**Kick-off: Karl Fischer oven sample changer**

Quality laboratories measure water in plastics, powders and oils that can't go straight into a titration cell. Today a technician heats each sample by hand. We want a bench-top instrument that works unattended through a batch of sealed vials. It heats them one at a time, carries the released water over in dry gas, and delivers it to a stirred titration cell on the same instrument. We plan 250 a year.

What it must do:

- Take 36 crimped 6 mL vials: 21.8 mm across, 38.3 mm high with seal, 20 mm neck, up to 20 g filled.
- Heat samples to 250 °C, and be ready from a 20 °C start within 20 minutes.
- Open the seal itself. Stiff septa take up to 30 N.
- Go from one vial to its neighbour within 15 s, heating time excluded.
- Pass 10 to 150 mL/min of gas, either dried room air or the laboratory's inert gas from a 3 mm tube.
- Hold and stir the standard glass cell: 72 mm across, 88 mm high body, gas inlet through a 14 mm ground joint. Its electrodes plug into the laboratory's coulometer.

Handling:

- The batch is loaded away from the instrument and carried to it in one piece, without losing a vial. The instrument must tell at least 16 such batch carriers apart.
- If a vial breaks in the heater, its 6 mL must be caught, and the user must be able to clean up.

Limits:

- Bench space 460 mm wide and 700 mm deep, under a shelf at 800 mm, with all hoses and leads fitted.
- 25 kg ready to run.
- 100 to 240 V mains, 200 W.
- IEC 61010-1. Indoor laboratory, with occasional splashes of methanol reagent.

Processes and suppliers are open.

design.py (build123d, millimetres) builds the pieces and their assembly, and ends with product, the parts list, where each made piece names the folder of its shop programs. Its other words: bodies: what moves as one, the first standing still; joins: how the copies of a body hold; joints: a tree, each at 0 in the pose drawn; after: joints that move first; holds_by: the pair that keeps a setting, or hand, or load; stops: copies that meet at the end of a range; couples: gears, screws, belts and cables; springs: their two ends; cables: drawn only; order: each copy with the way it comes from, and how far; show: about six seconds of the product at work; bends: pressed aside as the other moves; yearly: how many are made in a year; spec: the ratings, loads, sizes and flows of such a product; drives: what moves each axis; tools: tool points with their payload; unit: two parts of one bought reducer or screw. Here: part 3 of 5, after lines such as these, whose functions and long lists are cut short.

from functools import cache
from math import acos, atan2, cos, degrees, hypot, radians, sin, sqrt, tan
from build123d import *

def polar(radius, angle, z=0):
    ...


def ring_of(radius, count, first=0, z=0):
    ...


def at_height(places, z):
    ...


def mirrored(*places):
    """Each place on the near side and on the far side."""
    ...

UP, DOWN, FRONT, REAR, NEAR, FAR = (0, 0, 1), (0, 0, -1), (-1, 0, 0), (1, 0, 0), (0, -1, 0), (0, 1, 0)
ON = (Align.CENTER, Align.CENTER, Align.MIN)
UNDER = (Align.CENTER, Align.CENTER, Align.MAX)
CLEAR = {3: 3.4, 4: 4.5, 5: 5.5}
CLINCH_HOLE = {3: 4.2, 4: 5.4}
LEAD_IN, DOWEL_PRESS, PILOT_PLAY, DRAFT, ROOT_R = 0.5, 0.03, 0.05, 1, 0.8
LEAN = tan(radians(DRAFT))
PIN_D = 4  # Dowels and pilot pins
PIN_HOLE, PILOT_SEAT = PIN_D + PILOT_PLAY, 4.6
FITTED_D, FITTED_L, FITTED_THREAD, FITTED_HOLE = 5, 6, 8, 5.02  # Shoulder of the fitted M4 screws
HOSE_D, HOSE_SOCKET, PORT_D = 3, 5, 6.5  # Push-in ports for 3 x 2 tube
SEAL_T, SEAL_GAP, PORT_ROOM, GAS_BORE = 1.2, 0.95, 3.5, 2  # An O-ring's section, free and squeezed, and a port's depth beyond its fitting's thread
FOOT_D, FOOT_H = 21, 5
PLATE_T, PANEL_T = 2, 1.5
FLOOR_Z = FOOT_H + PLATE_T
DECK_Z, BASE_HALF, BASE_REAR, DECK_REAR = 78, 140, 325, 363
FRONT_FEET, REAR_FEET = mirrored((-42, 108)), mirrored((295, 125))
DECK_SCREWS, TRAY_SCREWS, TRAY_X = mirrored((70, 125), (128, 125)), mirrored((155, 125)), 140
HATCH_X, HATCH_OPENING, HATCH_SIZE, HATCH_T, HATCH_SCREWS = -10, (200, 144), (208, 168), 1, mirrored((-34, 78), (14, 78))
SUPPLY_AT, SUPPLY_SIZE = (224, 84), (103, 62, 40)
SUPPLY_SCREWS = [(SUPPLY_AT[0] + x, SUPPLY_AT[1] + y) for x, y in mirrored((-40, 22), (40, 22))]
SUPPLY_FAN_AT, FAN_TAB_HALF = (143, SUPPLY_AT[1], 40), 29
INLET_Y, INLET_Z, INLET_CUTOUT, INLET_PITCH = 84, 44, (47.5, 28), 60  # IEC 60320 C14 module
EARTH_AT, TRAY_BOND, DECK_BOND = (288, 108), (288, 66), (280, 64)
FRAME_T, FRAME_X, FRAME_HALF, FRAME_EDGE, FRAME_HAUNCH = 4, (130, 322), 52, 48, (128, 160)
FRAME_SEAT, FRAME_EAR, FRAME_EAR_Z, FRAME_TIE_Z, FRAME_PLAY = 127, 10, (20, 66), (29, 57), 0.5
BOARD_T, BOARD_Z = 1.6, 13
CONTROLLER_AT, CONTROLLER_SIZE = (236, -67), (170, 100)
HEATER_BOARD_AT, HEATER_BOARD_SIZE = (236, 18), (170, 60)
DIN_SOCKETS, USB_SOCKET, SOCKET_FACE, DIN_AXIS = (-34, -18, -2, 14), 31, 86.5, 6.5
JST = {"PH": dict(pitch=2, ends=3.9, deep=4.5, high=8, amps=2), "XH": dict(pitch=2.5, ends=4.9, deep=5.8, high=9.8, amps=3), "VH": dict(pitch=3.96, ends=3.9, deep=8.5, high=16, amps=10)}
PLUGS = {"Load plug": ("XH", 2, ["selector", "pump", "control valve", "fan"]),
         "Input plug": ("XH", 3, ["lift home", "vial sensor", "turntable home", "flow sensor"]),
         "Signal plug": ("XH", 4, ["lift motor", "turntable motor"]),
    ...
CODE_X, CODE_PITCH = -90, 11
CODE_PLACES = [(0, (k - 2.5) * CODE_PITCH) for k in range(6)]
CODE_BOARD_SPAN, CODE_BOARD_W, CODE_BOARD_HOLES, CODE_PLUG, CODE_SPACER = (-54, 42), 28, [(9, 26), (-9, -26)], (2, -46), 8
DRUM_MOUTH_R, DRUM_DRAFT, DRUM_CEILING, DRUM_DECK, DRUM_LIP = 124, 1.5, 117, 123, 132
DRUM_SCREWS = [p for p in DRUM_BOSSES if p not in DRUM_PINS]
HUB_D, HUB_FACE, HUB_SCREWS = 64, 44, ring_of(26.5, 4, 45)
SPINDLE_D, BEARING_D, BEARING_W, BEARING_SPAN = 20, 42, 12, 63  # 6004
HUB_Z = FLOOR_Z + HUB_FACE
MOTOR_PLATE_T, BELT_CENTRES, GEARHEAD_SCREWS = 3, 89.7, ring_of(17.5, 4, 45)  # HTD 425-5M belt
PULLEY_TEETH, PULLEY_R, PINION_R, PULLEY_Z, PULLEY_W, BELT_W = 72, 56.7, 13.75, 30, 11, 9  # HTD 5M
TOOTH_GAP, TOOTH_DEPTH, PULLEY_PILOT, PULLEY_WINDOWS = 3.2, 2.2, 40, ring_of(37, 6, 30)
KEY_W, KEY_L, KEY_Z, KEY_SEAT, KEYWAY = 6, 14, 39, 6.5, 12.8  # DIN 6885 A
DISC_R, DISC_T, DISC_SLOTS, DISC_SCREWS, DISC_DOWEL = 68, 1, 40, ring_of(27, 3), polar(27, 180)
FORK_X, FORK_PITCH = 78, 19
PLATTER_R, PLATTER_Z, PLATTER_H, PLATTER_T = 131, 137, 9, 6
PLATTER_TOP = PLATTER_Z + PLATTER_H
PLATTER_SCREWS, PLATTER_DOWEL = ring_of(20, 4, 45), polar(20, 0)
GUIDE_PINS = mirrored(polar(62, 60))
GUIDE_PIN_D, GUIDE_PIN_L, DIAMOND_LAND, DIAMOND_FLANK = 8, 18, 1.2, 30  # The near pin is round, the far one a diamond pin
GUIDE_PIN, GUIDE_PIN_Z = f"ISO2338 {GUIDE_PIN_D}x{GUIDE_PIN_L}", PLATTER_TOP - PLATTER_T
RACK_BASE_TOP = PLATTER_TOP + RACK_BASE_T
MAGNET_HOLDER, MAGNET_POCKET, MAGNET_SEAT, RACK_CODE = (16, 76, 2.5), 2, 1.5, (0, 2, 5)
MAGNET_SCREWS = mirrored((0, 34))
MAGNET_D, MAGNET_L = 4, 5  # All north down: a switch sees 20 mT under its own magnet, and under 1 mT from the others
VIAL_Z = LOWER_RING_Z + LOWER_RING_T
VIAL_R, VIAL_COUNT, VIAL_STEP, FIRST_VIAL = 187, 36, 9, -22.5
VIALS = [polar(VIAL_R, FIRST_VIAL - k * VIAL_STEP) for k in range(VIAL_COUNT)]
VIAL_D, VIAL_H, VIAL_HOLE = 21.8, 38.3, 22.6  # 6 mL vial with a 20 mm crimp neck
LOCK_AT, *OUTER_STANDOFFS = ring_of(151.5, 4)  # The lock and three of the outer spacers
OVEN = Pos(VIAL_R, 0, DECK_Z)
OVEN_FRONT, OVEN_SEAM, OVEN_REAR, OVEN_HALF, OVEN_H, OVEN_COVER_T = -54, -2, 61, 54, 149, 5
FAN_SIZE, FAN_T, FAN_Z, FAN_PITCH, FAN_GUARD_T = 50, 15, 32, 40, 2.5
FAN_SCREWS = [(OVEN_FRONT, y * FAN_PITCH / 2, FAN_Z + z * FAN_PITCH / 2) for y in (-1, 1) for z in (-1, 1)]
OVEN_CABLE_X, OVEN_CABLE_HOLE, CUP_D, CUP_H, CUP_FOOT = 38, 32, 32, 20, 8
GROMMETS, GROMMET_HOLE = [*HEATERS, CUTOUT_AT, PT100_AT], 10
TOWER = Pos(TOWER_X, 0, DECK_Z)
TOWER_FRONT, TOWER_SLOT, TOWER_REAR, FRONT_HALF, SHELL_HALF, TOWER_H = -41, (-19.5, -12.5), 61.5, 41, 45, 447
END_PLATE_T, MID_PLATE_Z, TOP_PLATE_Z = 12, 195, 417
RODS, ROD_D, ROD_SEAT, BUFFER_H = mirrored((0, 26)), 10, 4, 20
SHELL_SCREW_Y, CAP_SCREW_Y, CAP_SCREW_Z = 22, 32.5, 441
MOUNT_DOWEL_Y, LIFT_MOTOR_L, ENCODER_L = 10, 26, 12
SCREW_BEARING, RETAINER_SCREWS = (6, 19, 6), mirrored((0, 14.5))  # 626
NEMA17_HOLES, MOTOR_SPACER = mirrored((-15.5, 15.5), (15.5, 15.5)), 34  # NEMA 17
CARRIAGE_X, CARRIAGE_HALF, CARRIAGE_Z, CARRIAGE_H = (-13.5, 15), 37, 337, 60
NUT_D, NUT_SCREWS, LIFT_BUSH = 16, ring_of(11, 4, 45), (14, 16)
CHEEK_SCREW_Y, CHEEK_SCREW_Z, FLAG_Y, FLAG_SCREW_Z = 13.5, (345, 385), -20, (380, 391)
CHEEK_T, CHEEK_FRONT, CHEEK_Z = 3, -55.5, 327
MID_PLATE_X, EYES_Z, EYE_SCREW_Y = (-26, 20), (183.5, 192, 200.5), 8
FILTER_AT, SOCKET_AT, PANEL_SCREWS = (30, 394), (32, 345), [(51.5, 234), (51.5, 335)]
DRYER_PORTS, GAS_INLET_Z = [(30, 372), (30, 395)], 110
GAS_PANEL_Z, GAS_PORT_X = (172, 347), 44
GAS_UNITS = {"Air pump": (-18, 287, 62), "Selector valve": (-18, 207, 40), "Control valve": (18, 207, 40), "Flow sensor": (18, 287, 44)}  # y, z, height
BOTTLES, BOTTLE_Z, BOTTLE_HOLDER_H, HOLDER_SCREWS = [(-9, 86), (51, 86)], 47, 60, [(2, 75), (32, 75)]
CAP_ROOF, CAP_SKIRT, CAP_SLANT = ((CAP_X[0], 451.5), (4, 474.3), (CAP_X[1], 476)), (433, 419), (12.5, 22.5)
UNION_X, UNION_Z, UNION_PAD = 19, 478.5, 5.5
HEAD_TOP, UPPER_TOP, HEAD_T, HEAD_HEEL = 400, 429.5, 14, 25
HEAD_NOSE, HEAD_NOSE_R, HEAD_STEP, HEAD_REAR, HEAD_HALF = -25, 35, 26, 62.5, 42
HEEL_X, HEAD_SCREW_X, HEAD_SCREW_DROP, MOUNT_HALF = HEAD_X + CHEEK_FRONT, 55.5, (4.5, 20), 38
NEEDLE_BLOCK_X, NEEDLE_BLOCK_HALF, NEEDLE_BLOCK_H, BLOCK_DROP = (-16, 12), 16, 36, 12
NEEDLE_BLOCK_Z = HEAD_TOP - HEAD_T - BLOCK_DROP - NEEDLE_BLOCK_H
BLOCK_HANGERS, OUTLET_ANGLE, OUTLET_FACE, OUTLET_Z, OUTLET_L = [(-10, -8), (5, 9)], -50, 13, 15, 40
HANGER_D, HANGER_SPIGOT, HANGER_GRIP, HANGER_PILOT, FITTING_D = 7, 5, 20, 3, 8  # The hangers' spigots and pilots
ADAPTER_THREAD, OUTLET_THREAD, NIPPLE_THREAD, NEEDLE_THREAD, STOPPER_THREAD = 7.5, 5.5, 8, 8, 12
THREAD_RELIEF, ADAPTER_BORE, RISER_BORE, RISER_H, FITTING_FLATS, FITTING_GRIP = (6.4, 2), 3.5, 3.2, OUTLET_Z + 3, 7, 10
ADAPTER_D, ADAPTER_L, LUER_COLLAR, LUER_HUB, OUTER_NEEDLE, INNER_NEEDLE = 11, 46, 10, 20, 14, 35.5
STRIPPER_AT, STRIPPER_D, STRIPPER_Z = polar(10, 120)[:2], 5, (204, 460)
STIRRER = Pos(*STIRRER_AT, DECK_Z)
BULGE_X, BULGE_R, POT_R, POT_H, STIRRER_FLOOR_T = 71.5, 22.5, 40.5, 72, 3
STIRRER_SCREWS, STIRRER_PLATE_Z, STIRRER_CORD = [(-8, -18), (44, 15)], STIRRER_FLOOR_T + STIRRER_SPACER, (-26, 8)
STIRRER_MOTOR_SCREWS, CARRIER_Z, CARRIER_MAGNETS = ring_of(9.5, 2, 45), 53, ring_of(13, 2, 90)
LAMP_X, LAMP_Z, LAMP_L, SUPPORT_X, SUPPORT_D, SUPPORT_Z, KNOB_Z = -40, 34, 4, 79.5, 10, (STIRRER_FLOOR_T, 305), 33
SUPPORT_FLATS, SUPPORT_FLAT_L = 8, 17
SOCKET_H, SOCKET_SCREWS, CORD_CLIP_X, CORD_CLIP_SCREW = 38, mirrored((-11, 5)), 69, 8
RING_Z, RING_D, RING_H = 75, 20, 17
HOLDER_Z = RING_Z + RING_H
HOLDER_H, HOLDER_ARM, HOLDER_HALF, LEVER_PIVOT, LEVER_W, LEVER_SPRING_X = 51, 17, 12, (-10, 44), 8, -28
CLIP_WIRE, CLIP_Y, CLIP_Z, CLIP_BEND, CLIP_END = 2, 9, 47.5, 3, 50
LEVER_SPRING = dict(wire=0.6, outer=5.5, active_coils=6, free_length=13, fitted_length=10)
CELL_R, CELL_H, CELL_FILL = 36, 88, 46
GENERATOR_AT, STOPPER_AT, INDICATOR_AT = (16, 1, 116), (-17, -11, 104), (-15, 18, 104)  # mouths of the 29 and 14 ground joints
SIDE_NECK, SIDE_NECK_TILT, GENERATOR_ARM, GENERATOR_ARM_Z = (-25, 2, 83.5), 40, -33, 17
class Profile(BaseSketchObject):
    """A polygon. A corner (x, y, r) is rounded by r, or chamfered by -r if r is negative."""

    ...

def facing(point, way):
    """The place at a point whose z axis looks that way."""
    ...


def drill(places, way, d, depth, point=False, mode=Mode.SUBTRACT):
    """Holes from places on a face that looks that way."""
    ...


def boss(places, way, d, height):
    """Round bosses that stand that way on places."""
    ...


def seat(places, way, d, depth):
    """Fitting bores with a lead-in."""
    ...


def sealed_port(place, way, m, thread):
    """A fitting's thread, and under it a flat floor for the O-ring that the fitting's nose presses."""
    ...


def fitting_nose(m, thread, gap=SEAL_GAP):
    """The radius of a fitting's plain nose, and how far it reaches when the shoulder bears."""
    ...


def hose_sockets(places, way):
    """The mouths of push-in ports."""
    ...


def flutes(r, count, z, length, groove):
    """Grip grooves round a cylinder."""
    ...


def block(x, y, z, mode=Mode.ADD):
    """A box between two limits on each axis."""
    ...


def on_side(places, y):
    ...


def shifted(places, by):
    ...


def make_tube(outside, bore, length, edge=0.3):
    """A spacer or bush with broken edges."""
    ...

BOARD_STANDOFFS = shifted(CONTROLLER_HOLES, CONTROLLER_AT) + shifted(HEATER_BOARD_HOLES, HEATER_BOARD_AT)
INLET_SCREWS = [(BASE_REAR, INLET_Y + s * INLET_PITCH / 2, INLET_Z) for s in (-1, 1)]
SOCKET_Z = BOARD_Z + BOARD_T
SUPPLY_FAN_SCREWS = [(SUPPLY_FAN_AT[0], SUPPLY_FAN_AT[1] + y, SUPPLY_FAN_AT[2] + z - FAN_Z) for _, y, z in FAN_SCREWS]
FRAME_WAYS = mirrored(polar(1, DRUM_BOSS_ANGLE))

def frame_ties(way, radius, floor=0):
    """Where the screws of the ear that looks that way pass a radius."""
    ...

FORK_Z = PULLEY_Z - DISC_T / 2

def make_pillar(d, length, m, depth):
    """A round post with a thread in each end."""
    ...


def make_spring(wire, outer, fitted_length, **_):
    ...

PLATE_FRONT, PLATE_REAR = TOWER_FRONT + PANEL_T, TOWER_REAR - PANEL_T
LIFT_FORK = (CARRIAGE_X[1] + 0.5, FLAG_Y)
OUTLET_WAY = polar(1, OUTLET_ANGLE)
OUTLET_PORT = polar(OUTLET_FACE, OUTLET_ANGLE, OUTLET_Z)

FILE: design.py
def make_support_rod():
    """With spanner flats at its top."""
    long = SUPPORT_Z[1] - SUPPORT_Z[0]
    with BuildPart() as rod:
        Cylinder(SUPPORT_D / 2, long, align=ON)
        chamfer(rod.edges().filter_by(GeomType.CIRCLE), LEAD_IN)
        for side in (-1, 1):
            block((-SUPPORT_D, SUPPORT_D), (side * SUPPORT_FLATS / 2, side * SUPPORT_D), (long - SUPPORT_FLAT_L, long), Mode.SUBTRACT)
    return rod.part


def make_clamping_ring():
    with BuildPart() as ring:
        with BuildSketch(Plane.XZ):
            Profile((SUPPORT_D / 2 + 0.1, 0, -LEAD_IN), (RING_D / 2, 0, -LEAD_IN), (RING_D / 2, RING_H, -LEAD_IN), (SUPPORT_D / 2 + 0.1, RING_H, -LEAD_IN))
        revolve(axis=Axis.Z)
        drill([(0, -RING_D / 2, RING_H / 2)], NEAR, 4, RING_D / 2)
    return ring.part


LEVER_SEAT, LEVER_FLOOR = 38, 41


def make_cell_holder():
    """Slides on the support rod, which is its axis; a saddle and a wire clip hold the cell."""
    nose, under = CELL_R - SUPPORT_X - 2, HOLDER_H - HOLDER_ARM
    with BuildPart() as holder:
        with BuildSketch(Plane.XZ):
            Profile((-8, 0), (12, 0, 1), (12, HOLDER_H, 2), (nose + 8, HOLDER_H), (nose + 8, CLIP_Z - 2), (nose, CLIP_Z - 2), (nose, under), (-8, under, 8))
        extrude(amount=HOLDER_HALF, both=True)
        drill([(-SUPPORT_X, 0, HOLDER_H)], UP, 2 * CELL_R + 0.4, HOLDER_H)
        seat([(0, 0, HOLDER_H)], UP, SUPPORT_D + 0.4, HOLDER_H)
        block((nose + 7, 0), (-LEVER_W / 2 - 0.3, LEVER_W / 2 + 0.3), (LEVER_FLOOR, HOLDER_H), Mode.SUBTRACT)
        block((LEVER_PIVOT[0] - 8, 0), (-LEVER_W / 2 - 0.3, LEVER_W / 2 + 0.3), (LEVER_SEAT, HOLDER_H), Mode.SUBTRACT)
        drill([(LEVER_SPRING_X, 0, LEVER_FLOOR)], UP, 6, LEVER_FLOOR - LEVER_SEAT)
        drill([(LEVER_PIVOT[0], -HOLDER_HALF, LEVER_PIVOT[1])], NEAR, 3 - 2 * DOWEL_PRESS, 2 * HOLDER_HALF)
        drill(mirrored((nose + 8, CLIP_Y, CLIP_Z)), FRONT, CLIP_WIRE + 0.1, CLIP_END - SUPPORT_X - nose - 7)
        for side in (-1, 1):  # The seam between arm and saddle
            block((nose + 8, nose + 8.8), (side * (HOLDER_HALF - 0.5), side * HOLDER_HALF), (under, HOLDER_H), Mode.SUBTRACT)
    return holder.part


def make_holder_lever():
    """Its spring presses the nose on the rod; a thumb on the tip frees the holder. Sizes are the holder's."""
    x, z = LEVER_PIVOT
    nose, under = -SUPPORT_D / 2, LEVER_SEAT + LEVER_SPRING["fitted_length"]
    with BuildPart() as lever:
        with BuildSketch(Plane.XZ):
            Profile((-37, under), (x - 8, under), (x - 4, z - 4, 2), (x + 3.2, z - 4, 2), (x + 3.2, z + 3), (nose, z + 6), (nose, HOLDER_H + 1), (nose - 1, HOLDER_H + 2), (-25, HOLDER_H + 3, 20), (-37, HOLDER_H + 8, 1))
            with Locations(LEVER_PIVOT):
                Circle(1.65, mode=Mode.SUBTRACT)
        extrude(amount=LEVER_W / 2, both=True)
    return lever.part


def make_lever_spring():
    return make_spring(**LEVER_SPRING)


CLIP_R = CELL_R + 0.2 + CLIP_WIRE / 2
CLIP_KNEE = sqrt((CLIP_R + CLIP_BEND) ** 2 - (CLIP_Y + CLIP_BEND) ** 2)
CLIP_OPENING = degrees(atan2(CLIP_Y + CLIP_BEND, CLIP_KNEE))


def make_cell_clip():
    start, end = polar(CLIP_R, CLIP_OPENING), polar(CLIP_R, -CLIP_OPENING)
    with BuildPart() as clip:
        with BuildLine() as path:
            Line((CLIP_END, CLIP_Y), (CLIP_KNEE, CLIP_Y))
            TangentArc((CLIP_KNEE, CLIP_Y), start, tangent=(-1, 0))
            ThreePointArc(start, (-CLIP_R, 0), end)
            TangentArc((CLIP_KNEE, -CLIP_Y), end, tangent=(-1, 0))
            Line((CLIP_KNEE, -CLIP_Y), (CLIP_END, -CLIP_Y))
        with BuildSketch(Plane.YZ.offset(CLIP_END)):
            with Locations((CLIP_Y, 0)):
                Circle(CLIP_WIRE / 2)
        sweep(path=path.wire())
    return clip.part


JOINT_14, JOINT_29, STOPPER_H = 14.5, 29.2, 28  # ground joints, taper 1:10
STOPPER_GROOVES = (6, 10)
DIP_TIP_D, STOPPER_GLAND = 3, 1.8  # The O-ring seals between the tip and the port's wall


def make_inlet_stopper():
    """Takes the heated tube's M6 end into the cell. The origin is the neck's mouth."""
    with BuildPart() as stopper:
        with BuildSketch(Plane.XZ):
            Profile((0, -15), (JOINT_14 / 2 - 0.75, -15, -LEAD_IN), (JOINT_14 / 2, 0), (JOINT_14 / 2, 1), (9.5, 1, -LEAD_IN), (9.5, 20, -LEAD_IN), (8.5, 20), (8.5, STOPPER_H, -1), (0, STOPPER_H))
            with Locations(*((9.5, z) for z in STOPPER_GROOVES)):
                Rectangle(1, 1, mode=Mode.SUBTRACT)
        revolve(axis=Axis.Z)
        drill([(0, 0, STOPPER_H)], UP, DIP_TIP_D + 0.2, STOPPER_H + 15)
        sealed_port((0, 0, STOPPER_H), UP, 6, STOPPER_THREAD)
    return stopper.part


# ---------------------------------------------------------------- Bought parts

@cache
def make_turned(*corners):
    """A round bought part from its half section."""
    with BuildPart() as part:
        with BuildSketch(Plane.XZ):
            Profile(*corners)
        revolve(axis=Axis.Z)
    return part.part

@cache
def make_screw(standard, d, length):
    r, tip = d / 2, (d / 2, -length, -0.12 * d)
    head_r, head_h = {"ISO4762": ({3: 2.75, 4: 3.5, 5: 4.25}[d], d), "ISO7380": (0.95 * d, 0.55 * d), "ISO7045": (2.8, 2.4), "ISO10642": (1.12 * d, 0), "ISO4026": (r, 0)}[standard]
    head = {"ISO4762": [(r, 0), (head_r, 0), (head_r, head_h, -0.1 * d)],
            "ISO7380": [(r, 0), (head_r, 0), (head_r, 0.08 * d), (0.72 * d, 0.45 * d, 0.5 * d), (0.39 * d, head_h)],
            "ISO7045": [(r, 0), (head_r, 0), (head_r, head_h, 1.3)],
            "ISO10642": [(r, r - head_r), (head_r, 0)],
            "ISO4026": [(r, 0)]}[standard]
    with BuildPart() as screw:
        add(make_turned((0, -length), tip, *head, (0, head_h)))
        with BuildSketch(Plane.XY.offset(head_h)):
            if standard == "ISO7045":
                Rectangle(3, 0.7)
                Rectangle(0.7, 3)
            else:
                RegularPolygon({"ISO4762": 0.4, "ISO4026": 0.25}.get(standard, 0.31) * d, 6, major_radius=False)
        extrude(amount=-0.4 * d, mode=Mode.SUBTRACT)
    return screw.part


@cache
def make_nut(d, flats, high):
    with BuildPart() as nut:
        with BuildSketch():
            RegularPolygon(flats / 2, 6, major_radius=False)
            Circle(d / 2, mode=Mode.SUBTRACT)
        extrude(amount=high)
    return nut.part


@cache
def make_standoff(length):
    """An M3 hexagon standoff, tapped at the foot, with a stud on top."""
    with BuildPart() as pillar:
        with BuildSketch():
            RegularPolygon(5.5 / 2, 6, major_radius=False)
        extrude(amount=length)
        Cylinder(1.5, length + 6, align=(Align.CENTER, Align.CENTER, Align.MIN))
        Cylinder(1.5, 8, align=(Align.CENTER, Align.CENTER, Align.MIN), mode=Mode.SUBTRACT)
    return pillar.part


LOCKNUTS = {"ISO10511 M3": (3, 5.5, 2.4, 4), "ISO10511 M4": (4, 7, 3.2, 5), "ISO7040 M6": (6, 10, 5.2, 7)}
WASHERS = {3: (7, 3.2, 0.5), 4: (9, 4.3, 0.8), 5: (10, 5.3, 1)}
NUTS = {"ISO4032 M3": (3, 5.5, 2.4), "ISO4032 M4": (4, 7, 3.2), "ISO4035 M8x1": (8, 13, 4), "ISO4035 M12x1": (12, 18, 6), "ISO4035 M16x1": (16, 24, 8)}


@cache
def make_standard(name):
    """Screws, nuts, clinch parts, pins, washers and magnets by their standard names."""
    if name in NUTS:
        return make_nut(*NUTS[name])
    if name in LOCKNUTS:
        d, flats, hexagon, high = LOCKNUTS[name]
        return make_nut(d, flats, hexagon) + make_turned((d / 2, hexagon), (0.47 * flats, hexagon), (0.47 * flats, high, 0.7), (d / 2, high))
    kind, size = name.split()
    d, length = ([int(n) for n in size.lstrip("M").split("x")] + [0])[:2]
    r = d / 2
    if kind == "CLINCH":
        shank, body, high = CLINCH_HOLE[d] / 2, {3: 3.15, 4: 3.95}[d], r
        return make_turned((r, -0.9), (shank, -0.9), (shank, 0), (body, 0), (body, high), (r, high))
    if kind == "STANDOFF":
        return make_tube(CLINCH_HOLE[d], d, length, 0)
    if kind == "INSERT":
        return make_turned((r, -length), (r + 0.5, -length), (r + 0.5, 0), (r, 0))
    if kind == "ISO7089":
        return make_tube(*WASHERS[d], 0)
    if kind in ("STUD", "ISO2338", "MAGNET"):
        edge = 0.2 if kind == "MAGNET" else 0.1 * d
        return make_turned((0, 0), (r, 0, 0 if kind == "STUD" else -edge), (r, length, -edge), (0, length))
    return make_screw(kind, d, length)


def make_fitted_screw():
    with BuildPart() as screw:
        add(make_screw("ISO7380", 4, FITTED_L + FITTED_THREAD))
        add(make_turned((0, -FITTED_L), (FITTED_D / 2, -FITTED_L, -0.3), (FITTED_D / 2, 0), (0, 0)))
    return screw.part


def make_inner_ring(bore, shoulder, wide):
    return make_tube(shoulder, bore, wide, 0)


def make_outer_ring(shoulder, outside, wide):
    a, b, r = shoulder / 2 + 0.05, outside / 2 - 0.09 * outside, outside / 2
    return make_turned((a, 0.3), (b, 0.3), (b, 0), (r, 0), (r, wide), (b, wide), (b, wide - 0.3), (a, wide - 0.3))


def make_e_clip():
    with BuildPart() as clip:
        with BuildSketch():
            Circle(5.5)
            Circle(2.5, mode=Mode.SUBTRACT)
            Profile((0, -2.05), (3, -2.05), (6, -3), (6, 3), (3, 2.05), (0, 2.05), mode=Mode.SUBTRACT)
        extrude(amount=0.7)
    return clip.part


def make_foot():
    return make_turned((0, -FOOT_H), (FOOT_D / 2, -FOOT_H, 2.5), (FOOT_D / 2, 0), (2, 0), (2, 8, -0.4), (0, 8))


def make_power_supply():
    long, wide, high = SUPPLY_SIZE
    with BuildPart() as supply:
        Box(long, wide, high, align=ON)
        block((long / 2 - 12, long / 2), (-wide / 2, wide / 2), (22, high), Mode.SUBTRACT)
        block((-long / 2, 12 - long / 2), (-wide / 2, wide / 2), (22, high), Mode.SUBTRACT)
        with Locations((0, 0, high)), GridLocations(7, 26, 10, 2):
            Box(3, 20, 2, mode=Mode.SUBTRACT)
        drill(at_height(shifted(SUPPLY_SCREWS, (-SUPPLY_AT[0], -SUPPLY_AT[1])), 0), DOWN, 3, 6)
    return supply.part


def make_mains_inlet():
    """C14 socket, fuse drawer and switch. The origin is on the wall's outside."""
    wide, high = INLET_CUTOUT[0] / 2 - 0.3, INLET_CUTOUT[1] / 2 - 0.3
    with BuildPart() as inlet:
        with BuildSketch(Plane.YZ):
            RectangleRounded(INLET_PITCH + 9, 2 * high + 4, 4)
        extrude(amount=2.5)
        with BuildSketch(Plane.YZ):
            RectangleRounded(2 * wide, 2 * high, 1)
        extrude(amount=-26)
        block((-14, 2.5), (-6, 10), (-12, 12), Mode.SUBTRACT)
        boss([(-14, y, z) for y, z in ((0, -7), (0, 7), (4, 0))], REAR, 2.5, 14)
        block((2.5, 3.5), (12, 22), (-12, 12))
        block((2.5, 6), (-20, -10), (-9, 9))
        drill(mirrored((2.5, INLET_PITCH / 2, 0)), REAR, CLEAR[3], 2.5)
    return inlet.part


def make_earth_lug():
    with BuildPart() as lug:
        with BuildSketch():
            SlotCenterPoint((0, -5), (0, 0), 8)
            Circle(2.15, mode=Mode.SUBTRACT)
        extrude(amount=0.8)
        boss([(0, -10, 0.8)], UP, 4, 7)
    return lug.part


@cache
def make_plug(name):
    """A keyed header with its plug in it."""
    series, ways, _ = PLUGS[name]
    size = JST[series]
    long, deep, high = (ways - 1) * size["pitch"] + size["ends"], size["deep"], size["high"]
    with BuildPart() as plug:
        Box(long, deep, high - 2.8, align=ON)
        Box(long - 1.5, deep - 1.6, high, align=ON)
        block((-1, 1), (-deep / 2, 0), (0, high - 1))
    return plug.part


def make_din_socket():
    with BuildPart() as socket:
        block((-13, 0), (-7, 7), (0, 2 * DIN_AXIS))
        drill([(0, 0, DIN_AXIS)], REAR, 9.6, 7)
    return socket.part


def make_usb_socket():
    with BuildPart() as socket:
        block((-17, 0), (-7.2, 7.2), (0, 15.6))
        for z in (1.2, 9.4):
            block((-9, 0), (-6.25, 6.25), (z, z + 5.1), Mode.SUBTRACT)
            block((-9, -1), (-5.5, 5.5), (z + 2.6, z + 4.4))
    return socket.part


def make_din_plug():
    return make_turned((0, -7), (4.8, -7), (4.8, 0), (6, 0), (6, 18, 1), (3.5, 26), (0, 26))


def stepper(z, long):
    """A NEMA 17 body that rises from z."""
    with BuildSketch(Plane.XY.offset(z), mode=Mode.PRIVATE) as section:
        Profile((-21, -21, -4), (21, -21, -4), (21, 21, -4), (-21, 21, -4))
    extrude(section.sketch, long)


def make_gearmotor():
    """The origin is the gearhead's face."""
    with BuildPart() as motor:
        Cylinder(20.5, 34, align=ON)
        stepper(34, 36)
        boss([(0, 0, 0)], DOWN, 25, 2)
        drill([(0, 0, -2)], DOWN, 8.1, 12)
        drill(GEARHEAD_SCREWS, DOWN, 3, 7)
    return motor.part


def make_motor_shaft(d, inside, outside, flat):
    """A D shaft, from inside the motor's face out along z."""
    with BuildPart() as shaft:
        add(make_turned((0, -inside), (d / 2, -inside), (d / 2, outside, -0.4), (0, outside)))
        block((d / 2 - 0.5, d), (-d, d), (outside - flat, outside), Mode.SUBTRACT)
    return shaft.part


def make_pinion():
    """18 teeth HTD 5M, flanged; the origin is level with the large pulley's underside."""
    with BuildPart() as pinion:
        add(make_turned((4, -8), (10, -8), (10, -1), (16, -1), (16, 0), (PINION_R, 0), (PINION_R, PULLEY_W), (16, PULLEY_W), (16, PULLEY_W + 1), (4, PULLEY_W + 1)))
        with BuildSketch():
            with PolarLocations(PINION_R - TOOTH_DEPTH + 4, PULLEY_TEETH // 4):
                SlotOverall(8, TOOTH_GAP)
        extrude(amount=PULLEY_W, mode=Mode.SUBTRACT)
        drill([(-10, 0, -4.5)], FRONT, 4, 10)
    return pinion.part


def make_belt():
    with BuildPart() as belt:
        with BuildSketch():
            lean = degrees(acos((PULLEY_R - PINION_R) / BELT_CENTRES))
            for grow, mode in ((1.7, Mode.ADD), (0, Mode.SUBTRACT)):
                big, small = polar(PULLEY_R + grow, 180 - lean), polar(PINION_R + grow, 180 - lean)
                a, b = big[:2], (small[0] - BELT_CENTRES, small[1])
                with BuildLine():
                    ThreePointArc(a, (PULLEY_R + grow, 0), (a[0], -a[1]))
                    Line((a[0], -a[1]), (b[0], -b[1]))
                    ThreePointArc((b[0], -b[1]), (-BELT_CENTRES - PINION_R - grow, 0), b)
                    Line(b, a)
                make_face(mode=mode)
        extrude(amount=BELT_W)
    return belt.part


def make_key():
    with BuildPart() as key:
        with BuildSketch(Plane.YZ):
            SlotOverall(KEY_L, KEY_W, rotation=90)
        extrude(amount=KEY_W)
    return key.part


@cache
def make_light_barrier():
    """Stands on z = 0; its slot is square to x."""
    with BuildPart() as fork:
        block((-3.5, 3.5), (-12.7, 12.7), (0, 6))
        block((-6.5, 6.5), (-3.5, 3.5), (0, 16.5))
        block((-2.5, 2.5), (-3.5, 3.5), (8, 16.5), Mode.SUBTRACT)
        drill(mirrored((0, FORK_PITCH / 2, 0)), DOWN, 3, 6)
    return fork.part


def make_vial():
    r = VIAL_D / 2
    return make_turned((0, 0), (r, 0, 1), (r, 24, 3), (8.2, 27.5, 1.5), (8.2, 32), (10, 32.5), (10, 36), (6.3, 36), (6.3, 27, 2), (r - 1.1, 23.3, 2), (r - 1.1, 1.1, 0.5), (0, 1.1))


def make_septum():
    return make_turned((0, 36), (10, 36), (10, VIAL_H - 0.3), (0, VIAL_H - 0.3))


def make_crimp_cap():
    return make_turned((8.8, 31.8), (10.3, 32.2), (10.3, VIAL_H, 0.5), (4.5, VIAL_H), (4.5, VIAL_H - 0.3), (10, VIAL_H - 0.3), (10, 32.5), (8.8, 32.15))


def make_pin(d, length):
    return make_turned((0, 0), (d / 2, 0), (d / 2, length, -0.4), (0, length))


def make_pilot_pin():
    """The origin is the sheet's underside. Its head, which sinks flush as it clinches, is drawn on the sheet"""
    r, shank = PIN_D / 2, PILOT_SEAT / 2 + 0.045
    return make_turned((0, -0.4), (3, -0.4), (3, 0), (shank, 0), (shank, PLATE_T - 0.2), (r, PLATE_T - 0.2), (r, 8, -LEAD_IN), (0, 8))


def make_diamond_pin():
    """Only its two lands bear in the bush, square to the line between the guide pins, so the rack's base can grow and shrink without binding."""
    r, land, slope = GUIDE_PIN_D / 2, DIAMOND_LAND / 2, tan(radians(DIAMOND_FLANK))
    waist = land + sqrt(r**2 - land**2) * slope
    with BuildPart() as pin:
        add(make_standard(GUIDE_PIN))
        with BuildSketch(Plane.XY.offset(PLATTER_T)):
            Circle(GUIDE_PIN_D)
            Profile((waist / slope, 0), (0, waist), (-waist / slope, 0), (0, -waist), mode=Mode.SUBTRACT)
        extrude(amount=GUIDE_PIN_L - PLATTER_T, mode=Mode.SUBTRACT)
    return pin.part


def make_cutout():
    return make_turned((0, -12), (7, -12), (7, 0), (2, 0), (2, 6, -0.4), (0, 6))


def make_grommet():
    """The origin is the sheet's underside."""
    r = GROMMET_HOLE / 2
    return make_turned((r - 1.5, -1.5), (r + 1.5, -1.5, 1), (r + 1.5, 0), (r, 0), (r, PANEL_T), (r + 1.5, PANEL_T), (r + 1.5, PANEL_T + 1.5, 1), (r - 1.5, PANEL_T + 1.5))


def make_fan():
    """Stands on z = 0; the impeller is drawn at rest in its frame."""
    with BuildPart() as fan:
        with BuildSketch():
            RectangleRounded(FAN_SIZE, FAN_SIZE, 4)
            Circle(FAN_SIZE / 2 - 1.5, mode=Mode.SUBTRACT)
            Circle(11)
            with GridLocations(FAN_PITCH, FAN_PITCH, 2, 2):
                Circle(CLEAR[3] / 2, mode=Mode.SUBTRACT)
        extrude(amount=FAN_T)
        with Locations((0, 0, FAN_T / 2)), PolarLocations(17, 7), Locations(Rot(50, 0, 0)):
            Box(14, 12, 1)
    return fan.part


def make_fan_guard():
    with BuildPart() as guard:
        with BuildSketch():
            RectangleRounded(FAN_SIZE, FAN_SIZE, 4)
            for r in (22, 16, 10):
                Circle(r, mode=Mode.SUBTRACT)
                Circle(r - 4)
            Rectangle(46, 2)
            Rectangle(2, 46)
            with GridLocations(FAN_PITCH, FAN_PITCH, 2, 2):
                Circle(CLEAR[3] / 2, mode=Mode.SUBTRACT)
        extrude(amount=FAN_GUARD_T)
    return guard.part


ROD_Z = END_PLATE_T - ROD_SEAT
ROD_L = TOP_PLATE_Z + ROD_SEAT - ROD_Z
LIFT_MOTOR_Z = MID_PLATE_Z - MOTOR_SPACER
SCREW_SHOULDERS = (MID_PLATE_Z + END_PLATE_T, TOP_PLATE_Z + END_PLATE_T - SCREW_BEARING[2])
SCREW_END = LIFT_MOTOR_Z + 22.5


def make_guide_rod():
    return make_pillar(ROD_D, ROD_L, 5, 11)


def make_lead_screw():
    """Tr10x2 with 6 mm journals and an M6 end; heights are the tower's."""
    low, high = SCREW_SHOULDERS
    return make_turned((0, SCREW_END), (3, SCREW_END, -0.4), (3, low), (5, low), (5, high), (3, high), (3, high + 15, -0.5), (0, high + 15))


def make_lead_nut():
    with BuildPart() as nut:
        add(make_turned((5.05, -20), (NUT_D / 2, -20, -LEAD_IN), (NUT_D / 2, 0), (13.5, 0), (13.5, 4), (5.05, 4)))
        drill(NUT_SCREWS, DOWN, CLEAR[3], 4)
    return nut.part


def make_lift_motor():
    """The origin is its face; the encoder is under its rear end."""
    with BuildPart() as motor:
        stepper(-LIFT_MOTOR_L, LIFT_MOTOR_L)
        boss([(0, 0, -LIFT_MOTOR_L)], DOWN, 28, ENCODER_L)
        boss([(0, 0, 0)], UP, 22, 2)
        drill([(0, 0, 2)], UP, 5.1, 12)
        drill(at_height(NEMA17_HOLES, 0), UP, 3, 5)
    return motor.part


def make_coupling():
    with BuildPart() as coupling:
        add(make_turned((2.5, 0), (9.5, 0, -0.5), (9.5, 22, -0.5), (3, 22), (3, 12.2), (2.5, 12.2)))
        for z in (5, 17):
            drill([(9.5, 0, z)], REAR, 3, 9.5)
    return coupling.part


def make_vial_sensor():
    """The origin is on the middle plate's front, between its screws."""
    deep, eyes = MID_PLATE_X[0] - PLATE_FRONT - 1, [z - MID_PLATE_Z - END_PLATE_T / 2 for z in EYES_Z]
    with BuildPart() as sensor:
        block((-deep, 0), (-12, 12), (eyes[0] - 5, 6))
        block((-deep, 4 - deep), (-12, -4.5), (-4, 6), Mode.SUBTRACT)
        block((-deep, 4 - deep), (4.5, 12), (-4, 6), Mode.SUBTRACT)
        boss([(-deep, 0, z) for z in eyes], FRONT, 5, 2)
        drill(mirrored((0, EYE_SCREW_Y, 0)), REAR, CLEAR[3], deep)
    return sensor.part


PORT_X, PORT_L = GAS_PORT_X - PLATE_REAR + PANEL_T, 6


@cache
def make_gas_unit(name):
    """Pump, valve or flow sensor on its mounting lugs, with a push-in port above and below. The origin is on the gas panel."""
    high = GAS_UNITS[name][2]
    with BuildPart() as unit:
        block((-3, 0), (-11, 11), (-high / 2 - 9, high / 2 + 9))
        if name == "Air pump":
            block((-30, -3), (-15, 15), (-high / 2, -high / 2 + 14))
            block((-30, -3), (-15, 15), (high / 2 - 20, high / 2))
            boss([(-16.5, 0, -high / 2)], UP, 26, high)
        else:
            block((-20, -3), (-8, 8), (-high / 2, high / 2))
            if "valve" in name:
                boss([(-20, 0, 0)], FRONT, 15, 9)
        below = [(PORT_X, 0), (PORT_X + 8, 0)] if name == "Selector valve" else [(PORT_X, 0)]
        for places, way in (([(PORT_X, 0)], UP), (below, DOWN)):
            boss(at_height(places, way[2] * high / 2), way, PORT_D, PORT_L)
            hose_sockets(at_height(places, way[2] * (high / 2 + PORT_L)), way)
        drill([(0, s * 7, s * (high / 2 + 5)) for s in (-1, 1)], REAR, CLEAR[3], 3)
    return unit.part


WALL_PORT, CAP_PORT = (-13, 14), (-18, 14.5)


def make_bulkhead():
    """M8x1 through the wall, a push-in port at each end. The origin is the wall's outside."""
    (inner, outer), r = WALL_PORT, PORT_D / 2
    with BuildPart() as union:
        add(make_turned((1, inner), (r, inner), (r, -7), (4, -7), (4, 0), (6, 0), (6, 4, -0.5), (r, 4), (r, outer), (1, outer)))
        hose_sockets([(0, 0, inner)], DOWN)
        hose_sockets([(0, 0, outer)], UP)
    return union.part


def make_filter_port():
    """The same union with a 4 mm spigot outside, for the dust filter."""
    (inner, outer), r = WALL_PORT, PORT_D / 2
    with BuildPart() as union:
        add(make_turned((1, inner), (r, inner), (r, -7), (4, -7), (4, 0), (6, 0), (6, 4, -0.5), (2, 4), (2, outer), (1, outer)))
        hose_sockets([(0, 0, inner)], DOWN)
    return union.part


def make_cap_union():
    (inner, outer), r = CAP_PORT, PORT_D / 2
    with BuildPart() as union:
        add(make_turned((1, inner), (r, inner), (r, -11), (4, -11), (4, 0), (7, 0), (7, 2.5, -0.5), (3.5, 2.5), (3.5, outer, -0.7), (1, outer)))
        hose_sockets([(0, 0, inner)], DOWN)
        hose_sockets([(0, 0, outer)], UP)
    return union.part


def make_dust_filter():
    with BuildPart() as housing:
        add(make_turned((2, 0), (4, 0), (4, 10), (17, 13), (21.5, 13, 1), (21.5, 19, 1), (17, 19), (3.5, 24, 2), (2.5, 42), (1.2, 42), (1.2, 9), (2, 9)))
        for k in range(6):
            with BuildSketch(Plane.XZ.rotated((0, 0, 60 * k))):
                Profile((2, 18), (16.5, 18), (16.5, 19.8), (2, 26))
            extrude(amount=0.5, both=True)
    return housing.part


def make_heater_socket():
    return make_turned((0, -12), (6, -12), (6, 0), (8, 0), (8, 3, -0.5), (5, 3), (5, 11), (0, 11))


def make_heater_plug():
    with BuildPart() as plug:
        add(make_turned((5, 4), (6.5, 4, -0.5), (6.5, 17, -0.5), (5.3, 17), (5.3, 42), (6.2, 42, -0.5), (6.2, 52, -1), (3, 56), (0, 56), (0, 11), (5, 11)))
        flutes(6.5, 20, 6, 9, 0.5)
        flutes(6.2, 20, 43.5, 6, 0.5)
    return plug.part


BOTTLE_TOP, BOTTLE_PORTS, BOTTLE_PORT_L, DIP_TUBE, DIP_END, SIEVE_TOP = 113, (0, 13), 8, 6, 6, 62


def make_drying_bottle():
    return make_turned((0, 0), (28, 0, 5), (28, 72, 10), (20, 84, 3), (20, 92), (22.5, 92), (22.5, 108), (17, 108), (17, 83, 3), (25.5, 71, 8), (25.5, 2.5, 3), (0, 2.5))


def make_bottle_cap():
    """GL45 with two push-in ports. The gas goes down the middle one's dip tube and rises through the whole bed."""
    mouths = [(x, 0, BOTTLE_TOP + BOTTLE_PORT_L) for x in BOTTLE_PORTS]
    with BuildPart() as cap:
        add(make_turned((22.5, 90), (27, 90), (27, BOTTLE_TOP, 3), (0, BOTTLE_TOP), (0, DIP_END), (DIP_TUBE / 2, DIP_END, -1), (DIP_TUBE / 2, 108), (22.5, 108)))
        boss(at_height(mouths, BOTTLE_TOP), UP, PORT_D, BOTTLE_PORT_L)
        drill(mouths, UP, 2, BOTTLE_TOP + BOTTLE_PORT_L - DIP_END)
        hose_sockets(mouths, UP)
    return cap.part


def make_bottle_sieve():
    """A bed of beads, drawn solid"""
    return make_turned((0, 2.5), (25.5, 2.5, 3), (25.5, SIEVE_TOP), (DIP_TUBE / 2, SIEVE_TOP), (DIP_TUBE / 2, DIP_END), (0, DIP_END))


NEEDLE_TIP = -ADAPTER_L - LUER_HUB - INNER_NEEDLE
NEEDLE_GRIP_Z = NEEDLE_BLOCK_H + BLOCK_DROP + HEAD_T + 1
NEEDLE_TOP = NEEDLE_GRIP_Z + FITTING_GRIP + 2


@cache
def make_o_ring(bore):
    """Drawn free, about its middle."""
    with BuildPart() as ring:
        Torus((bore + SEAL_T) / 2, SEAL_T / 2)
    return ring.part


def make_inner_needle():
    """Its hexagon and push-in port stand free above the head plate. The origin is the needle block's underside."""
    top, (tip, reach) = NEEDLE_BLOCK_H, fitting_nose(6, NEEDLE_THREAD)
    with BuildPart() as needle:
        add(make_turned((0.25, NEEDLE_TIP), (0.45, NEEDLE_TIP + 2), (0.45, top - reach), (tip, top - reach), (tip, top - NEEDLE_THREAD), (3, top - NEEDLE_THREAD), (3, top),
                        (FITTING_D / 2, top), (FITTING_D / 2, NEEDLE_GRIP_Z, -LEAD_IN), (PORT_D / 2, NEEDLE_GRIP_Z), (PORT_D / 2, NEEDLE_TOP, -LEAD_IN), (0.25, NEEDLE_TOP)))
        with BuildSketch(Plane.XY.offset(NEEDLE_GRIP_Z)):
            RegularPolygon(FITTING_FLATS / 2, 6, major_radius=False)
            Circle(PORT_D / 2, mode=Mode.SUBTRACT)
        extrude(amount=FITTING_GRIP)
        hose_sockets([(0, 0, NEEDLE_TOP)], UP)
    return needle.part


LUER_TIP, LUER_TAPER, LUER_THREAD, LUER_PITCH, LUER_ROOT, LUER_END, HUB_TOP = 4, 0.06, 8, 2.5, 2, 12, 3  # Luer lock, ISO 80369-7


def luer_cone(depth):
    """A point of the cone, that far under the adapter."""
    return ((LUER_TIP + LUER_TAPER * (LUER_END - depth)) / 2, -depth)


def make_luer_nipple():
    """The male cone in its threaded collar. The origin is the adapter's end."""
    r, thread, (tip, reach) = ADAPTER_D / 2, LUER_THREAD / 2, fitting_nose(6, NIPPLE_THREAD)
    return make_turned((1, -LUER_END), luer_cone(LUER_END), luer_cone(LUER_ROOT), (thread, -LUER_ROOT), (thread, -LUER_COLLAR), (r, -LUER_COLLAR, -LEAD_IN), (r, 0),
                       (3, 0), (3, NIPPLE_THREAD), (tip, NIPPLE_THREAD), (tip, reach), (1, reach))


def make_outer_needle():
    """Its hub screws into the collar until the cone is tight. The origin is the adapter's end."""
    tip, thread, neck = -LUER_HUB - OUTER_NEEDLE, LUER_THREAD / 2, -LUER_COLLAR - 2
    return make_turned((0.65, tip), (0.85, tip + 2), (0.85, -LUER_HUB), (5, -LUER_HUB, -LEAD_IN), (5, neck, -LEAD_IN), (thread, neck), (thread, -HUB_TOP, -LEAD_IN),
                       luer_cone(HUB_TOP), luer_cone(LUER_END + 1), (0.65, -LUER_END - 1))


def make_tube_head():
    """The heated tube's M6 end under its black sleeve, where the lead branches off."""
    tip, reach = fitting_nose(6, OUTLET_THREAD)
    return make_turned((1, -reach), (tip, -reach), (tip, -OUTLET_THREAD), (3, -OUTLET_THREAD), (3, 0), (4, 0), (4, 8), (3.3, 10), (3.3, 22, 4), (5.5, 29, 4), (5.5, OUTLET_L, 1), (1, OUTLET_L))


def make_snap_bushing():
    """The origin is the sheet's top."""
    r = OVEN_CABLE_HOLE / 2
    return make_turned((r - 2, -PLATE_T - 3), (r - 0.5, -PLATE_T - 3), (r + 0.5, -PLATE_T), (r, -PLATE_T), (r, 0), (r + 2, 0), (r + 2, 1.5, 0.5), (r - 2, 1.5, 1))


def make_cord_clip():
    """The origin is under its screw."""
    axis = STIRRER_CORD[1] - STIRRER_FLOOR_T
    with BuildPart() as clip:
        block((-4, 4), (-4, CORD_CLIP_SCREW + 3.5), (0, 1.5))
        block((-4, 4), (CORD_CLIP_SCREW - 3.5, CORD_CLIP_SCREW + 3.5), (0, axis + 3.5))
        drill([(4, CORD_CLIP_SCREW, axis)], REAR, 4.2, 8)
        drill([(0, 0, 0)], DOWN, CLEAR[3], 1.5)
    return clip.part


def make_tube_tip():
    """The heated tube's other end, with the tip that dips into the cell."""
    r, (tip, reach) = DIP_TIP_D / 2, fitting_nose(6, STOPPER_THREAD, STOPPER_GLAND)
    return make_turned((0.7, -118), (r, -118), (r, -reach), (tip, -reach), (tip, -STOPPER_THREAD), (3, -STOPPER_THREAD), (3, 0), (4, 0), (4, 6, -1), (0.7, 6))


def make_thumbscrew(d, length, knob_d, knob_h):
    """The origin is its tip."""
    return make_turned((0, 0), (d / 2, 0, -0.3), (d / 2, length), (knob_d / 3, length), (knob_d / 2, length + knob_h / 3, 0.5), (knob_d / 2, length + knob_h, 1), (0, length + knob_h))


def make_knurled_screw(d, length, knob_d, knob_h):
    with BuildPart() as screw:
        add(make_thumbscrew(d, length, knob_d, knob_h))
        flutes(knob_d / 2, 20, length, knob_h, 0.4)
    return screw.part


def make_stirrer_motor():
    with BuildPart() as motor:
        Cylinder(16, 30, align=UNDER)
        boss([(0, 0, 0)], UP, 10, 1.5)
        drill([(0, 0, 1.5)], UP, 4.1, 12)
        drill(STIRRER_MOTOR_SCREWS, UP, 3, 5)
    return motor.part


def make_lamp():
    """An LED behind an upright oblong lens. The origin is on the pot's outside."""
    with BuildPart() as lamp:
        with BuildSketch(Plane.YZ):
            SlotOverall(6, 3.2, rotation=90)
        extrude(amount=-0.6)
        boss([(0, 0, 0)], REAR, 3, LAMP_L)
    return lamp.part


SIDE_NECK_WAY = (-sin(radians(SIDE_NECK_TILT)), 0, cos(radians(SIDE_NECK_TILT)))


def make_cell():
    with BuildPart() as cell:
        add(make_turned((0, 0), (CELL_R, 0, 5), (CELL_R, CELL_H, 7), (0, CELL_H)))
        necks = ((GENERATOR_AT, JOINT_29, 17), (STOPPER_AT, JOINT_14, 9.5), (INDICATOR_AT, JOINT_14, 9.5))
        for (x, y, z), _, r in necks:
            boss([(x, y, CELL_H - 6)], UP, 2 * r, z - CELL_H + 6)
        boss([SIDE_NECK], SIDE_NECK_WAY, 12, 22)
        boss([Vector(SIDE_NECK) + Vector(SIDE_NECK_WAY) * 22], SIDE_NECK_WAY, 18, 13)
        add(make_turned((0, 2), (CELL_R - 2, 2, 3), (CELL_R - 2, CELL_H - 2, 5), (0, CELL_H - 2)), mode=Mode.SUBTRACT)
        for (x, y, z), joint, _ in necks:
            with Locations((x, y, z)):
                Cone(joint / 2 - (z - CELL_H + 8) / 20, joint / 2, z - CELL_H + 8, align=UNDER, mode=Mode.SUBTRACT)
        drill([Vector(SIDE_NECK) + Vector(SIDE_NECK_WAY) * 35], SIDE_NECK_WAY, 8, 37)
    return cell.part


def make_septum_cap():
    """GL18, with grip ribs; the origin is the side neck's root."""
    with BuildPart() as cap:
        add(make_turned((9, 19), (11, 19), (11, 38, 1), (4, 38), (4, 37), (0, 37), (0, 35), (9, 35)))
        flutes(11, 20, 21, 15, 0.6)
    return cap.part


def make_generator_electrode():
    """A hole above the reagent lets the gas into its bore and on to the drying tube. The origin is its neck's mouth."""
    with BuildPart() as glass:
        add(make_turned((11, -98), (12.5, -98), (12.5, -32), (JOINT_29 / 2 - 1.6, -32), (JOINT_29 / 2, 0), (12, 3), (12, 27, 2), (11, 29), (11, 46), (8.3, 46), (7.5, 29), (10.5, 25), (10.5, -32), (11, -33)))
        boss([polar(11, GENERATOR_ARM, GENERATOR_ARM_Z)], polar(1, GENERATOR_ARM), 10, 6)
        drill([(0, 12.5, -45)], FAR, 4, 4)
    return glass.part


def make_electrode_head(d, long, plug):
    """The plug head of an electrode with the cable's ribbed plug on it."""
    r = d / 2
    with BuildPart() as head:
        add(make_turned((0, 0), (r, 0, 1), (r, long, -0.5), (r - 1.5, long), (r - 1.5, long + 1), (r - 0.7, long + 1), (r - 0.7, long + 0.6 * plug, 2), (r - 2.5, long + 0.7 * plug), (r - 3, long + plug), (0, long + plug)))
        flutes(r - 0.7, 8, long + 2, 0.45 * plug, 0.9)
    return head.part


def make_drying_tube():
    """Closed at its rimmed top but for a 2 mm hole, with a pierced floor under the beads."""
    with BuildPart() as glass:
        add(make_turned((6.5, -2), (6.5, 28), (7.5, 29), (8.3, 46), (8.3, 68), (9, 69), (9, 72, 1.5), (1, 72), (1, 70.5), (6.8, 70.5), (6.8, 46), (5, 28), (5, -0.5), (0, -0.5), (0, -2)))
        drill(ring_of(3, 6, z=-2), DOWN, 1.2, 1.5)
    return glass.part


def make_tube_sieve():
    """A bed of beads, drawn solid"""
    return make_turned((0, -0.5), (5, -0.5), (5, 28), (6.8, 46), (6.8, 56), (0, 56))


def make_indicator_electrode():
    return make_turned((0, -86), (3, -86, 2), (4.5, -70), (4.5, -18), (JOINT_14 / 2 - 0.8, -16), (JOINT_14 / 2, 0), (6, 3), (6, 30), (0, 30))


def make_stirring_bar():
    return make_turned((0, -12.5), (2.5, -12.5, 2.4), (2.5, 12.5, 2.4), (0, 12.5))


STIRRING_BAR = Location((0, 0, 4.5), (90, 0, 0))


def make_reagent():
    with BuildPart() as reagent:
        add(make_turned((0, 2), (CELL_R - 2, 2, 3), (CELL_R - 2, CELL_FILL), (0, CELL_FILL)))
        drill([(0, 0, 2)], DOWN, 27, 5.5)
        drill(at_height([GENERATOR_AT], CELL_FILL), UP, 25.4, CELL_FILL - 17)
        drill(at_height([INDICATOR_AT], CELL_FILL), UP, 9.4, CELL_FILL - 17)
        drill(at_height([STOPPER_AT], CELL_FILL), UP, 3.4, CELL_FILL - 13)
    return reagent.part


def make_electrode_plug():
    return make_turned((0, 0), (2.5, 0), (5, 10), (5, 30), (3.5, 30), (3.5, 36), (0, 36))


# ---------------------------------------------------------------- Places

BASE = Pos()
HEAD = Pos(VIAL_R, 0, DECK_Z + HEAD_TOP)
UPPER = Pos(VIAL_R, 0, DECK_Z + UPPER_TOP)
NEEDLE = Pos(VIAL_R, 0, DECK_Z + NEEDLE_BLOCK_Z)
COLLAR = UPPER * Pos(*STRIPPER_AT)
SUPPORT = STIRRER * Pos(SUPPORT_X, 0)
HOLDER = SUPPORT * Pos(0, 0, HOLDER_Z)
CELL = STIRRER * Pos(0, 0, POT_H)
GENERATOR = CELL * Pos(*GENERATOR_AT)
GEARHEAD = Pos(-BELT_CENTRES, 0, HUB_Z)
LOCK = Pos(LOCK_AT)
CONTROLLER, HEATER_BOARD = Pos(*CONTROLLER_AT, BOARD_Z), Pos(*HEATER_BOARD_AT, BOARD_Z)
CODE_BOARD = Pos(CODE_X, 0, FLOOR_Z + DRUM_DECK + CODE_SPACER)
FORKS = [Location(Plane((FORK_X, 0, FORK_Z), x_dir=UP, z_dir=FRONT)), TOWER * Location(Plane((*LIFT_FORK, TOP_PLATE_Z), x_dir=REAR, z_dir=DOWN))]
VIAL_PLACES = [Pos(x, y, VIAL_Z) for x, y, _ in VIALS]
SPINDLE_BEARINGS = [Pos(0, 0, HUB_Z + z) for z in (BEARING_SPAN, 0)]
SCREW_BEARINGS = [TOWER * Pos(0, 0, z) for z in (SCREW_SHOULDERS[0] - SCREW_BEARING[2], SCREW_SHOULDERS[1])]

CARRIAGE_TOP, TOWER_TOP, COUPLING_Z = CARRIAGE_Z + CARRIAGE_H, TOP_PLATE_Z + END_PLATE_T, LIFT_MOTOR_Z + 10
FILTER_PORT = TOWER * facing(on_side([FILTER_AT], -SHELL_HALF)[0], NEAR)
BULKHEADS = [*(TOWER * facing(p, FAR) for p in on_side(DRYER_PORTS, SHELL_HALF)), TOWER * facing((TOWER_REAR, 0, GAS_INLET_Z), REAR)]
HEATER_SOCKET = TOWER * facing(on_side([SOCKET_AT], -SHELL_HALF)[0], NEAR)
CAP_UNION = TOWER * Pos(UNION_X, 0, UNION_Z)
BOTTLE_PLACES = [TOWER * Pos(x, y, BOTTLE_Z) for x, y in BOTTLES]
TUBE_HEAD = NEEDLE * facing(OUTLET_PORT, OUTLET_WAY)
GENERATOR_HEAD = GENERATOR * facing(polar(17, GENERATOR_ARM, GENERATOR_ARM_Z), polar(1, GENERATOR_ARM))
INDICATOR_HEAD = CELL * Pos(*INDICATOR_AT) * Pos(0, 0, 30)
STIRRER_PLUG = CONTROLLER * facing((SOCKET_FACE, DIN_SOCKETS[-1], BOARD_T + DIN_AXIS), REAR)
ELECTRODE_PLUGS = [facing((344, y, 5), FAR) for y in (10, 70)]  # they go to the coulometer
EARTH_LUGS = [Pos(*EARTH_AT, FLOOR_Z), Pos(*TRAY_BOND, FLOOR_Z), Location((*DECK_BOND, DECK_Z - PLATE_T), (180, 0, 0))]
BEHIND_WALL = Location((0, 0, -PANEL_T), (180, 0, 0))
TUBE_TIP, SEAL_MIDDLE = CELL * Pos(*STOPPER_AT) * Pos(0, 0, STOPPER_H), PORT_ROOM - SEAL_GAP / 2
PORT_SEALS = [NEEDLE * Pos(0, 0, NIPPLE_THREAD + SEAL_MIDDLE - ADAPTER_L), TUBE_HEAD * Pos(0, 0, -OUTLET_THREAD - SEAL_MIDDLE), NEEDLE * Pos(0, 0, NEEDLE_BLOCK_H - NEEDLE_THREAD - SEAL_MIDDLE)]
PORT_SEAL, ADAPTER_SEAL = 2.5, 4  # The O-rings' bores


def on(frame, places, way=UP, z=None):
    """Places in a unit's frame, for parts whose z axis looks that way."""
    return [frame * facing(p, way) for p in (places if z is None else at_height(places, z))]


def both_sides(frame, places, half, inward=False):
    return on(frame, on_side(places, -half), FAR if inward else NEAR) + on(frame, on_side(places, half), NEAR if inward else FAR)


def lying(frame, places, z):
    return [frame * Pos(p[0], p[1], z) for p in places]


def front_and_rear(frame, y, z, front, rear, inward=False):
    return on(frame, mirrored((front, y, z)), REAR if inward else FRONT) + on(frame, mirrored((rear, y, z)), FRONT if inward else REAR)


def along_x(places, x):
    return [(x, *p[-2:]) for p in places]


def on_ears(out):
    return [facing(p, way) for way in FRAME_WAYS for p in frame_ties(way, FRAME_SEAT + FRAME_T + out)]


def behind_fans(out):
    return on(OVEN, along_x(FAN_SCREWS, OVEN_FRONT + PANEL_T + FAN_T + out), REAR) + on(BASE, along_x(SUPPLY_FAN_SCREWS, SUPPLY_FAN_AT[0] + PLATE_T + FAN_T + out), REAR)


UNDER_FRAME = -PLATE_T - FRAME_T
CAP_LEAN = LEAN * (CAP_SCREW_Z - CAP_SKIRT[1] - 2)
HEAD_SCREWS = [(HEAD_SCREW_X, -drop) for drop in HEAD_SCREW_DROP]
FITTED_SCREWS = {"Cheek screw": on(TOWER, mirrored(*((CARRIAGE_X[0] - CHEEK_T, CHEEK_SCREW_Y, z) for z in CHEEK_SCREW_Z)), FRONT),
                 "Head plate screw": both_sides(HEAD, HEAD_SCREWS, HEAD_HALF + CHEEK_T)}
HANGER_END = NEEDLE_BLOCK_H - HANGER_GRIP
# Screws in the spindle, pulleys, coupling, carriage, head, rack and stirrer rotor go in with medium threadlocker.
STANDARD = {
    "Foot nut": ("CLINCH M4", on(BASE, FRONT_FEET, UP, FLOOR_Z)),
    "Deck nut": ("CLINCH M4", on(BASE, DECK_SCREWS + TRAY_SCREWS + REAR_FEET, UP, FLOOR_Z + PLATE_T)),
    "Tray screw": ("ISO7380 M4x8", on(BASE, TRAY_SCREWS, DOWN, FOOT_H)),
    "Hatch nut": ("CLINCH M3", on(BASE, HATCH_SCREWS, UP, FLOOR_Z)),
    "Hatch screw": ("ISO7380 M3x6", on(BASE, HATCH_SCREWS, DOWN, FOOT_H - HATCH_T)),
    "Deck screw": ("ISO7380 M4x8", on(BASE, DECK_SCREWS, DOWN, FOOT_H)),
    "Drum screw": ("ISO7380 M4x12", on(BASE, DRUM_SCREWS, DOWN, FOOT_H)),
    "Ear washer": ("ISO7089 M5", on_ears(0)),
    "Ear screw": ("ISO4762 M5x16", on_ears(WASHERS[5][2])),
    "Supply screw": ("ISO7380 M3x6", on(BASE, SUPPLY_SCREWS, DOWN, FOOT_H)),
    "Supply fan screw": ("ISO7380 M3x25", on(BASE, SUPPLY_FAN_SCREWS, FRONT)),
    "Board standoff": ("STANDOFF M3x8", on(BASE, BOARD_STANDOFFS, UP, FOOT_H)),
    "Board screw": ("ISO7045 M3x6", on(BASE, BOARD_STANDOFFS, UP, SOCKET_Z)),
    "Inlet nut": ("CLINCH M3", on(BASE, along_x(INLET_SCREWS, BASE_REAR - PLATE_T), FRONT)),
    "Inlet screw": ("ISO7380 M3x8", on(BASE, along_x(INLET_SCREWS, BASE_REAR + 2.5), REAR)),
    "Earth stud": ("STUD M4x10", [place * Pos(0, 0, -PLATE_T) for place in EARTH_LUGS]),
    "Earth nut": ("ISO10511 M4", [place * Pos(0, 0, 0.8) for place in EARTH_LUGS]),
    "Hub screw": ("ISO7380 M4x12", on(BASE, HUB_SCREWS, DOWN, HUB_Z - MOTOR_PLATE_T)),
    "Gearhead screw": ("ISO7380 M3x8", on(GEARHEAD, GEARHEAD_SCREWS, DOWN, -MOTOR_PLATE_T)),
    "Pinion set screw": ("ISO4026 M4x6", on(GEARHEAD, [(-9.5, 0, PULLEY_Z - HUB_Z - 4.5)], FRONT)),
    "Disc screw": ("ISO7380 M3x8", on(BASE, DISC_SCREWS, DOWN, PULLEY_Z - DISC_T)),
    "Disc dowel": ("ISO2338 3x8", on(BASE, [DISC_DOWEL], DOWN, PULLEY_Z + 6)),
    "Spindle nut": ("ISO4035 M16x1", on(BASE, [(0, 0, PULLEY_Z - DISC_T - z) for z in (0, 8)], DOWN)),  # The second locks the first
    "Barrier screw": ("ISO4762 M3x8", on(BASE, mirrored((FORK_X + MOTOR_PLATE_T, FORK_PITCH / 2, FORK_Z)), REAR)),
    "Code board screw": ("ISO7045 M3x16", on(CODE_BOARD, CODE_BOARD_HOLES, UP, BOARD_T)),
    "Platter screw": ("ISO10642 M5x12", on(BASE, PLATTER_SCREWS, UP, PLATTER_TOP)),
    "Platter dowel": ("ISO2338 4x10", on(BASE, [PLATTER_DOWEL], UP, PLATTER_TOP - PLATTER_T - 5)),
    "Guide pin": (GUIDE_PIN, on(BASE, GUIDE_PINS[:1], UP, GUIDE_PIN_Z)),
    "Code magnet": (f"MAGNET {MAGNET_D}x{MAGNET_L}", on(Pos(CODE_X, 0), [CODE_PLACES[k] for k in RACK_CODE], DOWN, RACK_BASE_TOP - MAGNET_POCKET + MAGNET_SEAT)),
    "Magnet holder screw": ("ISO10642 M3x6", on(Pos(CODE_X, 0), MAGNET_SCREWS, UP, RACK_BASE_TOP - MAGNET_POCKET + MAGNET_HOLDER[2])),
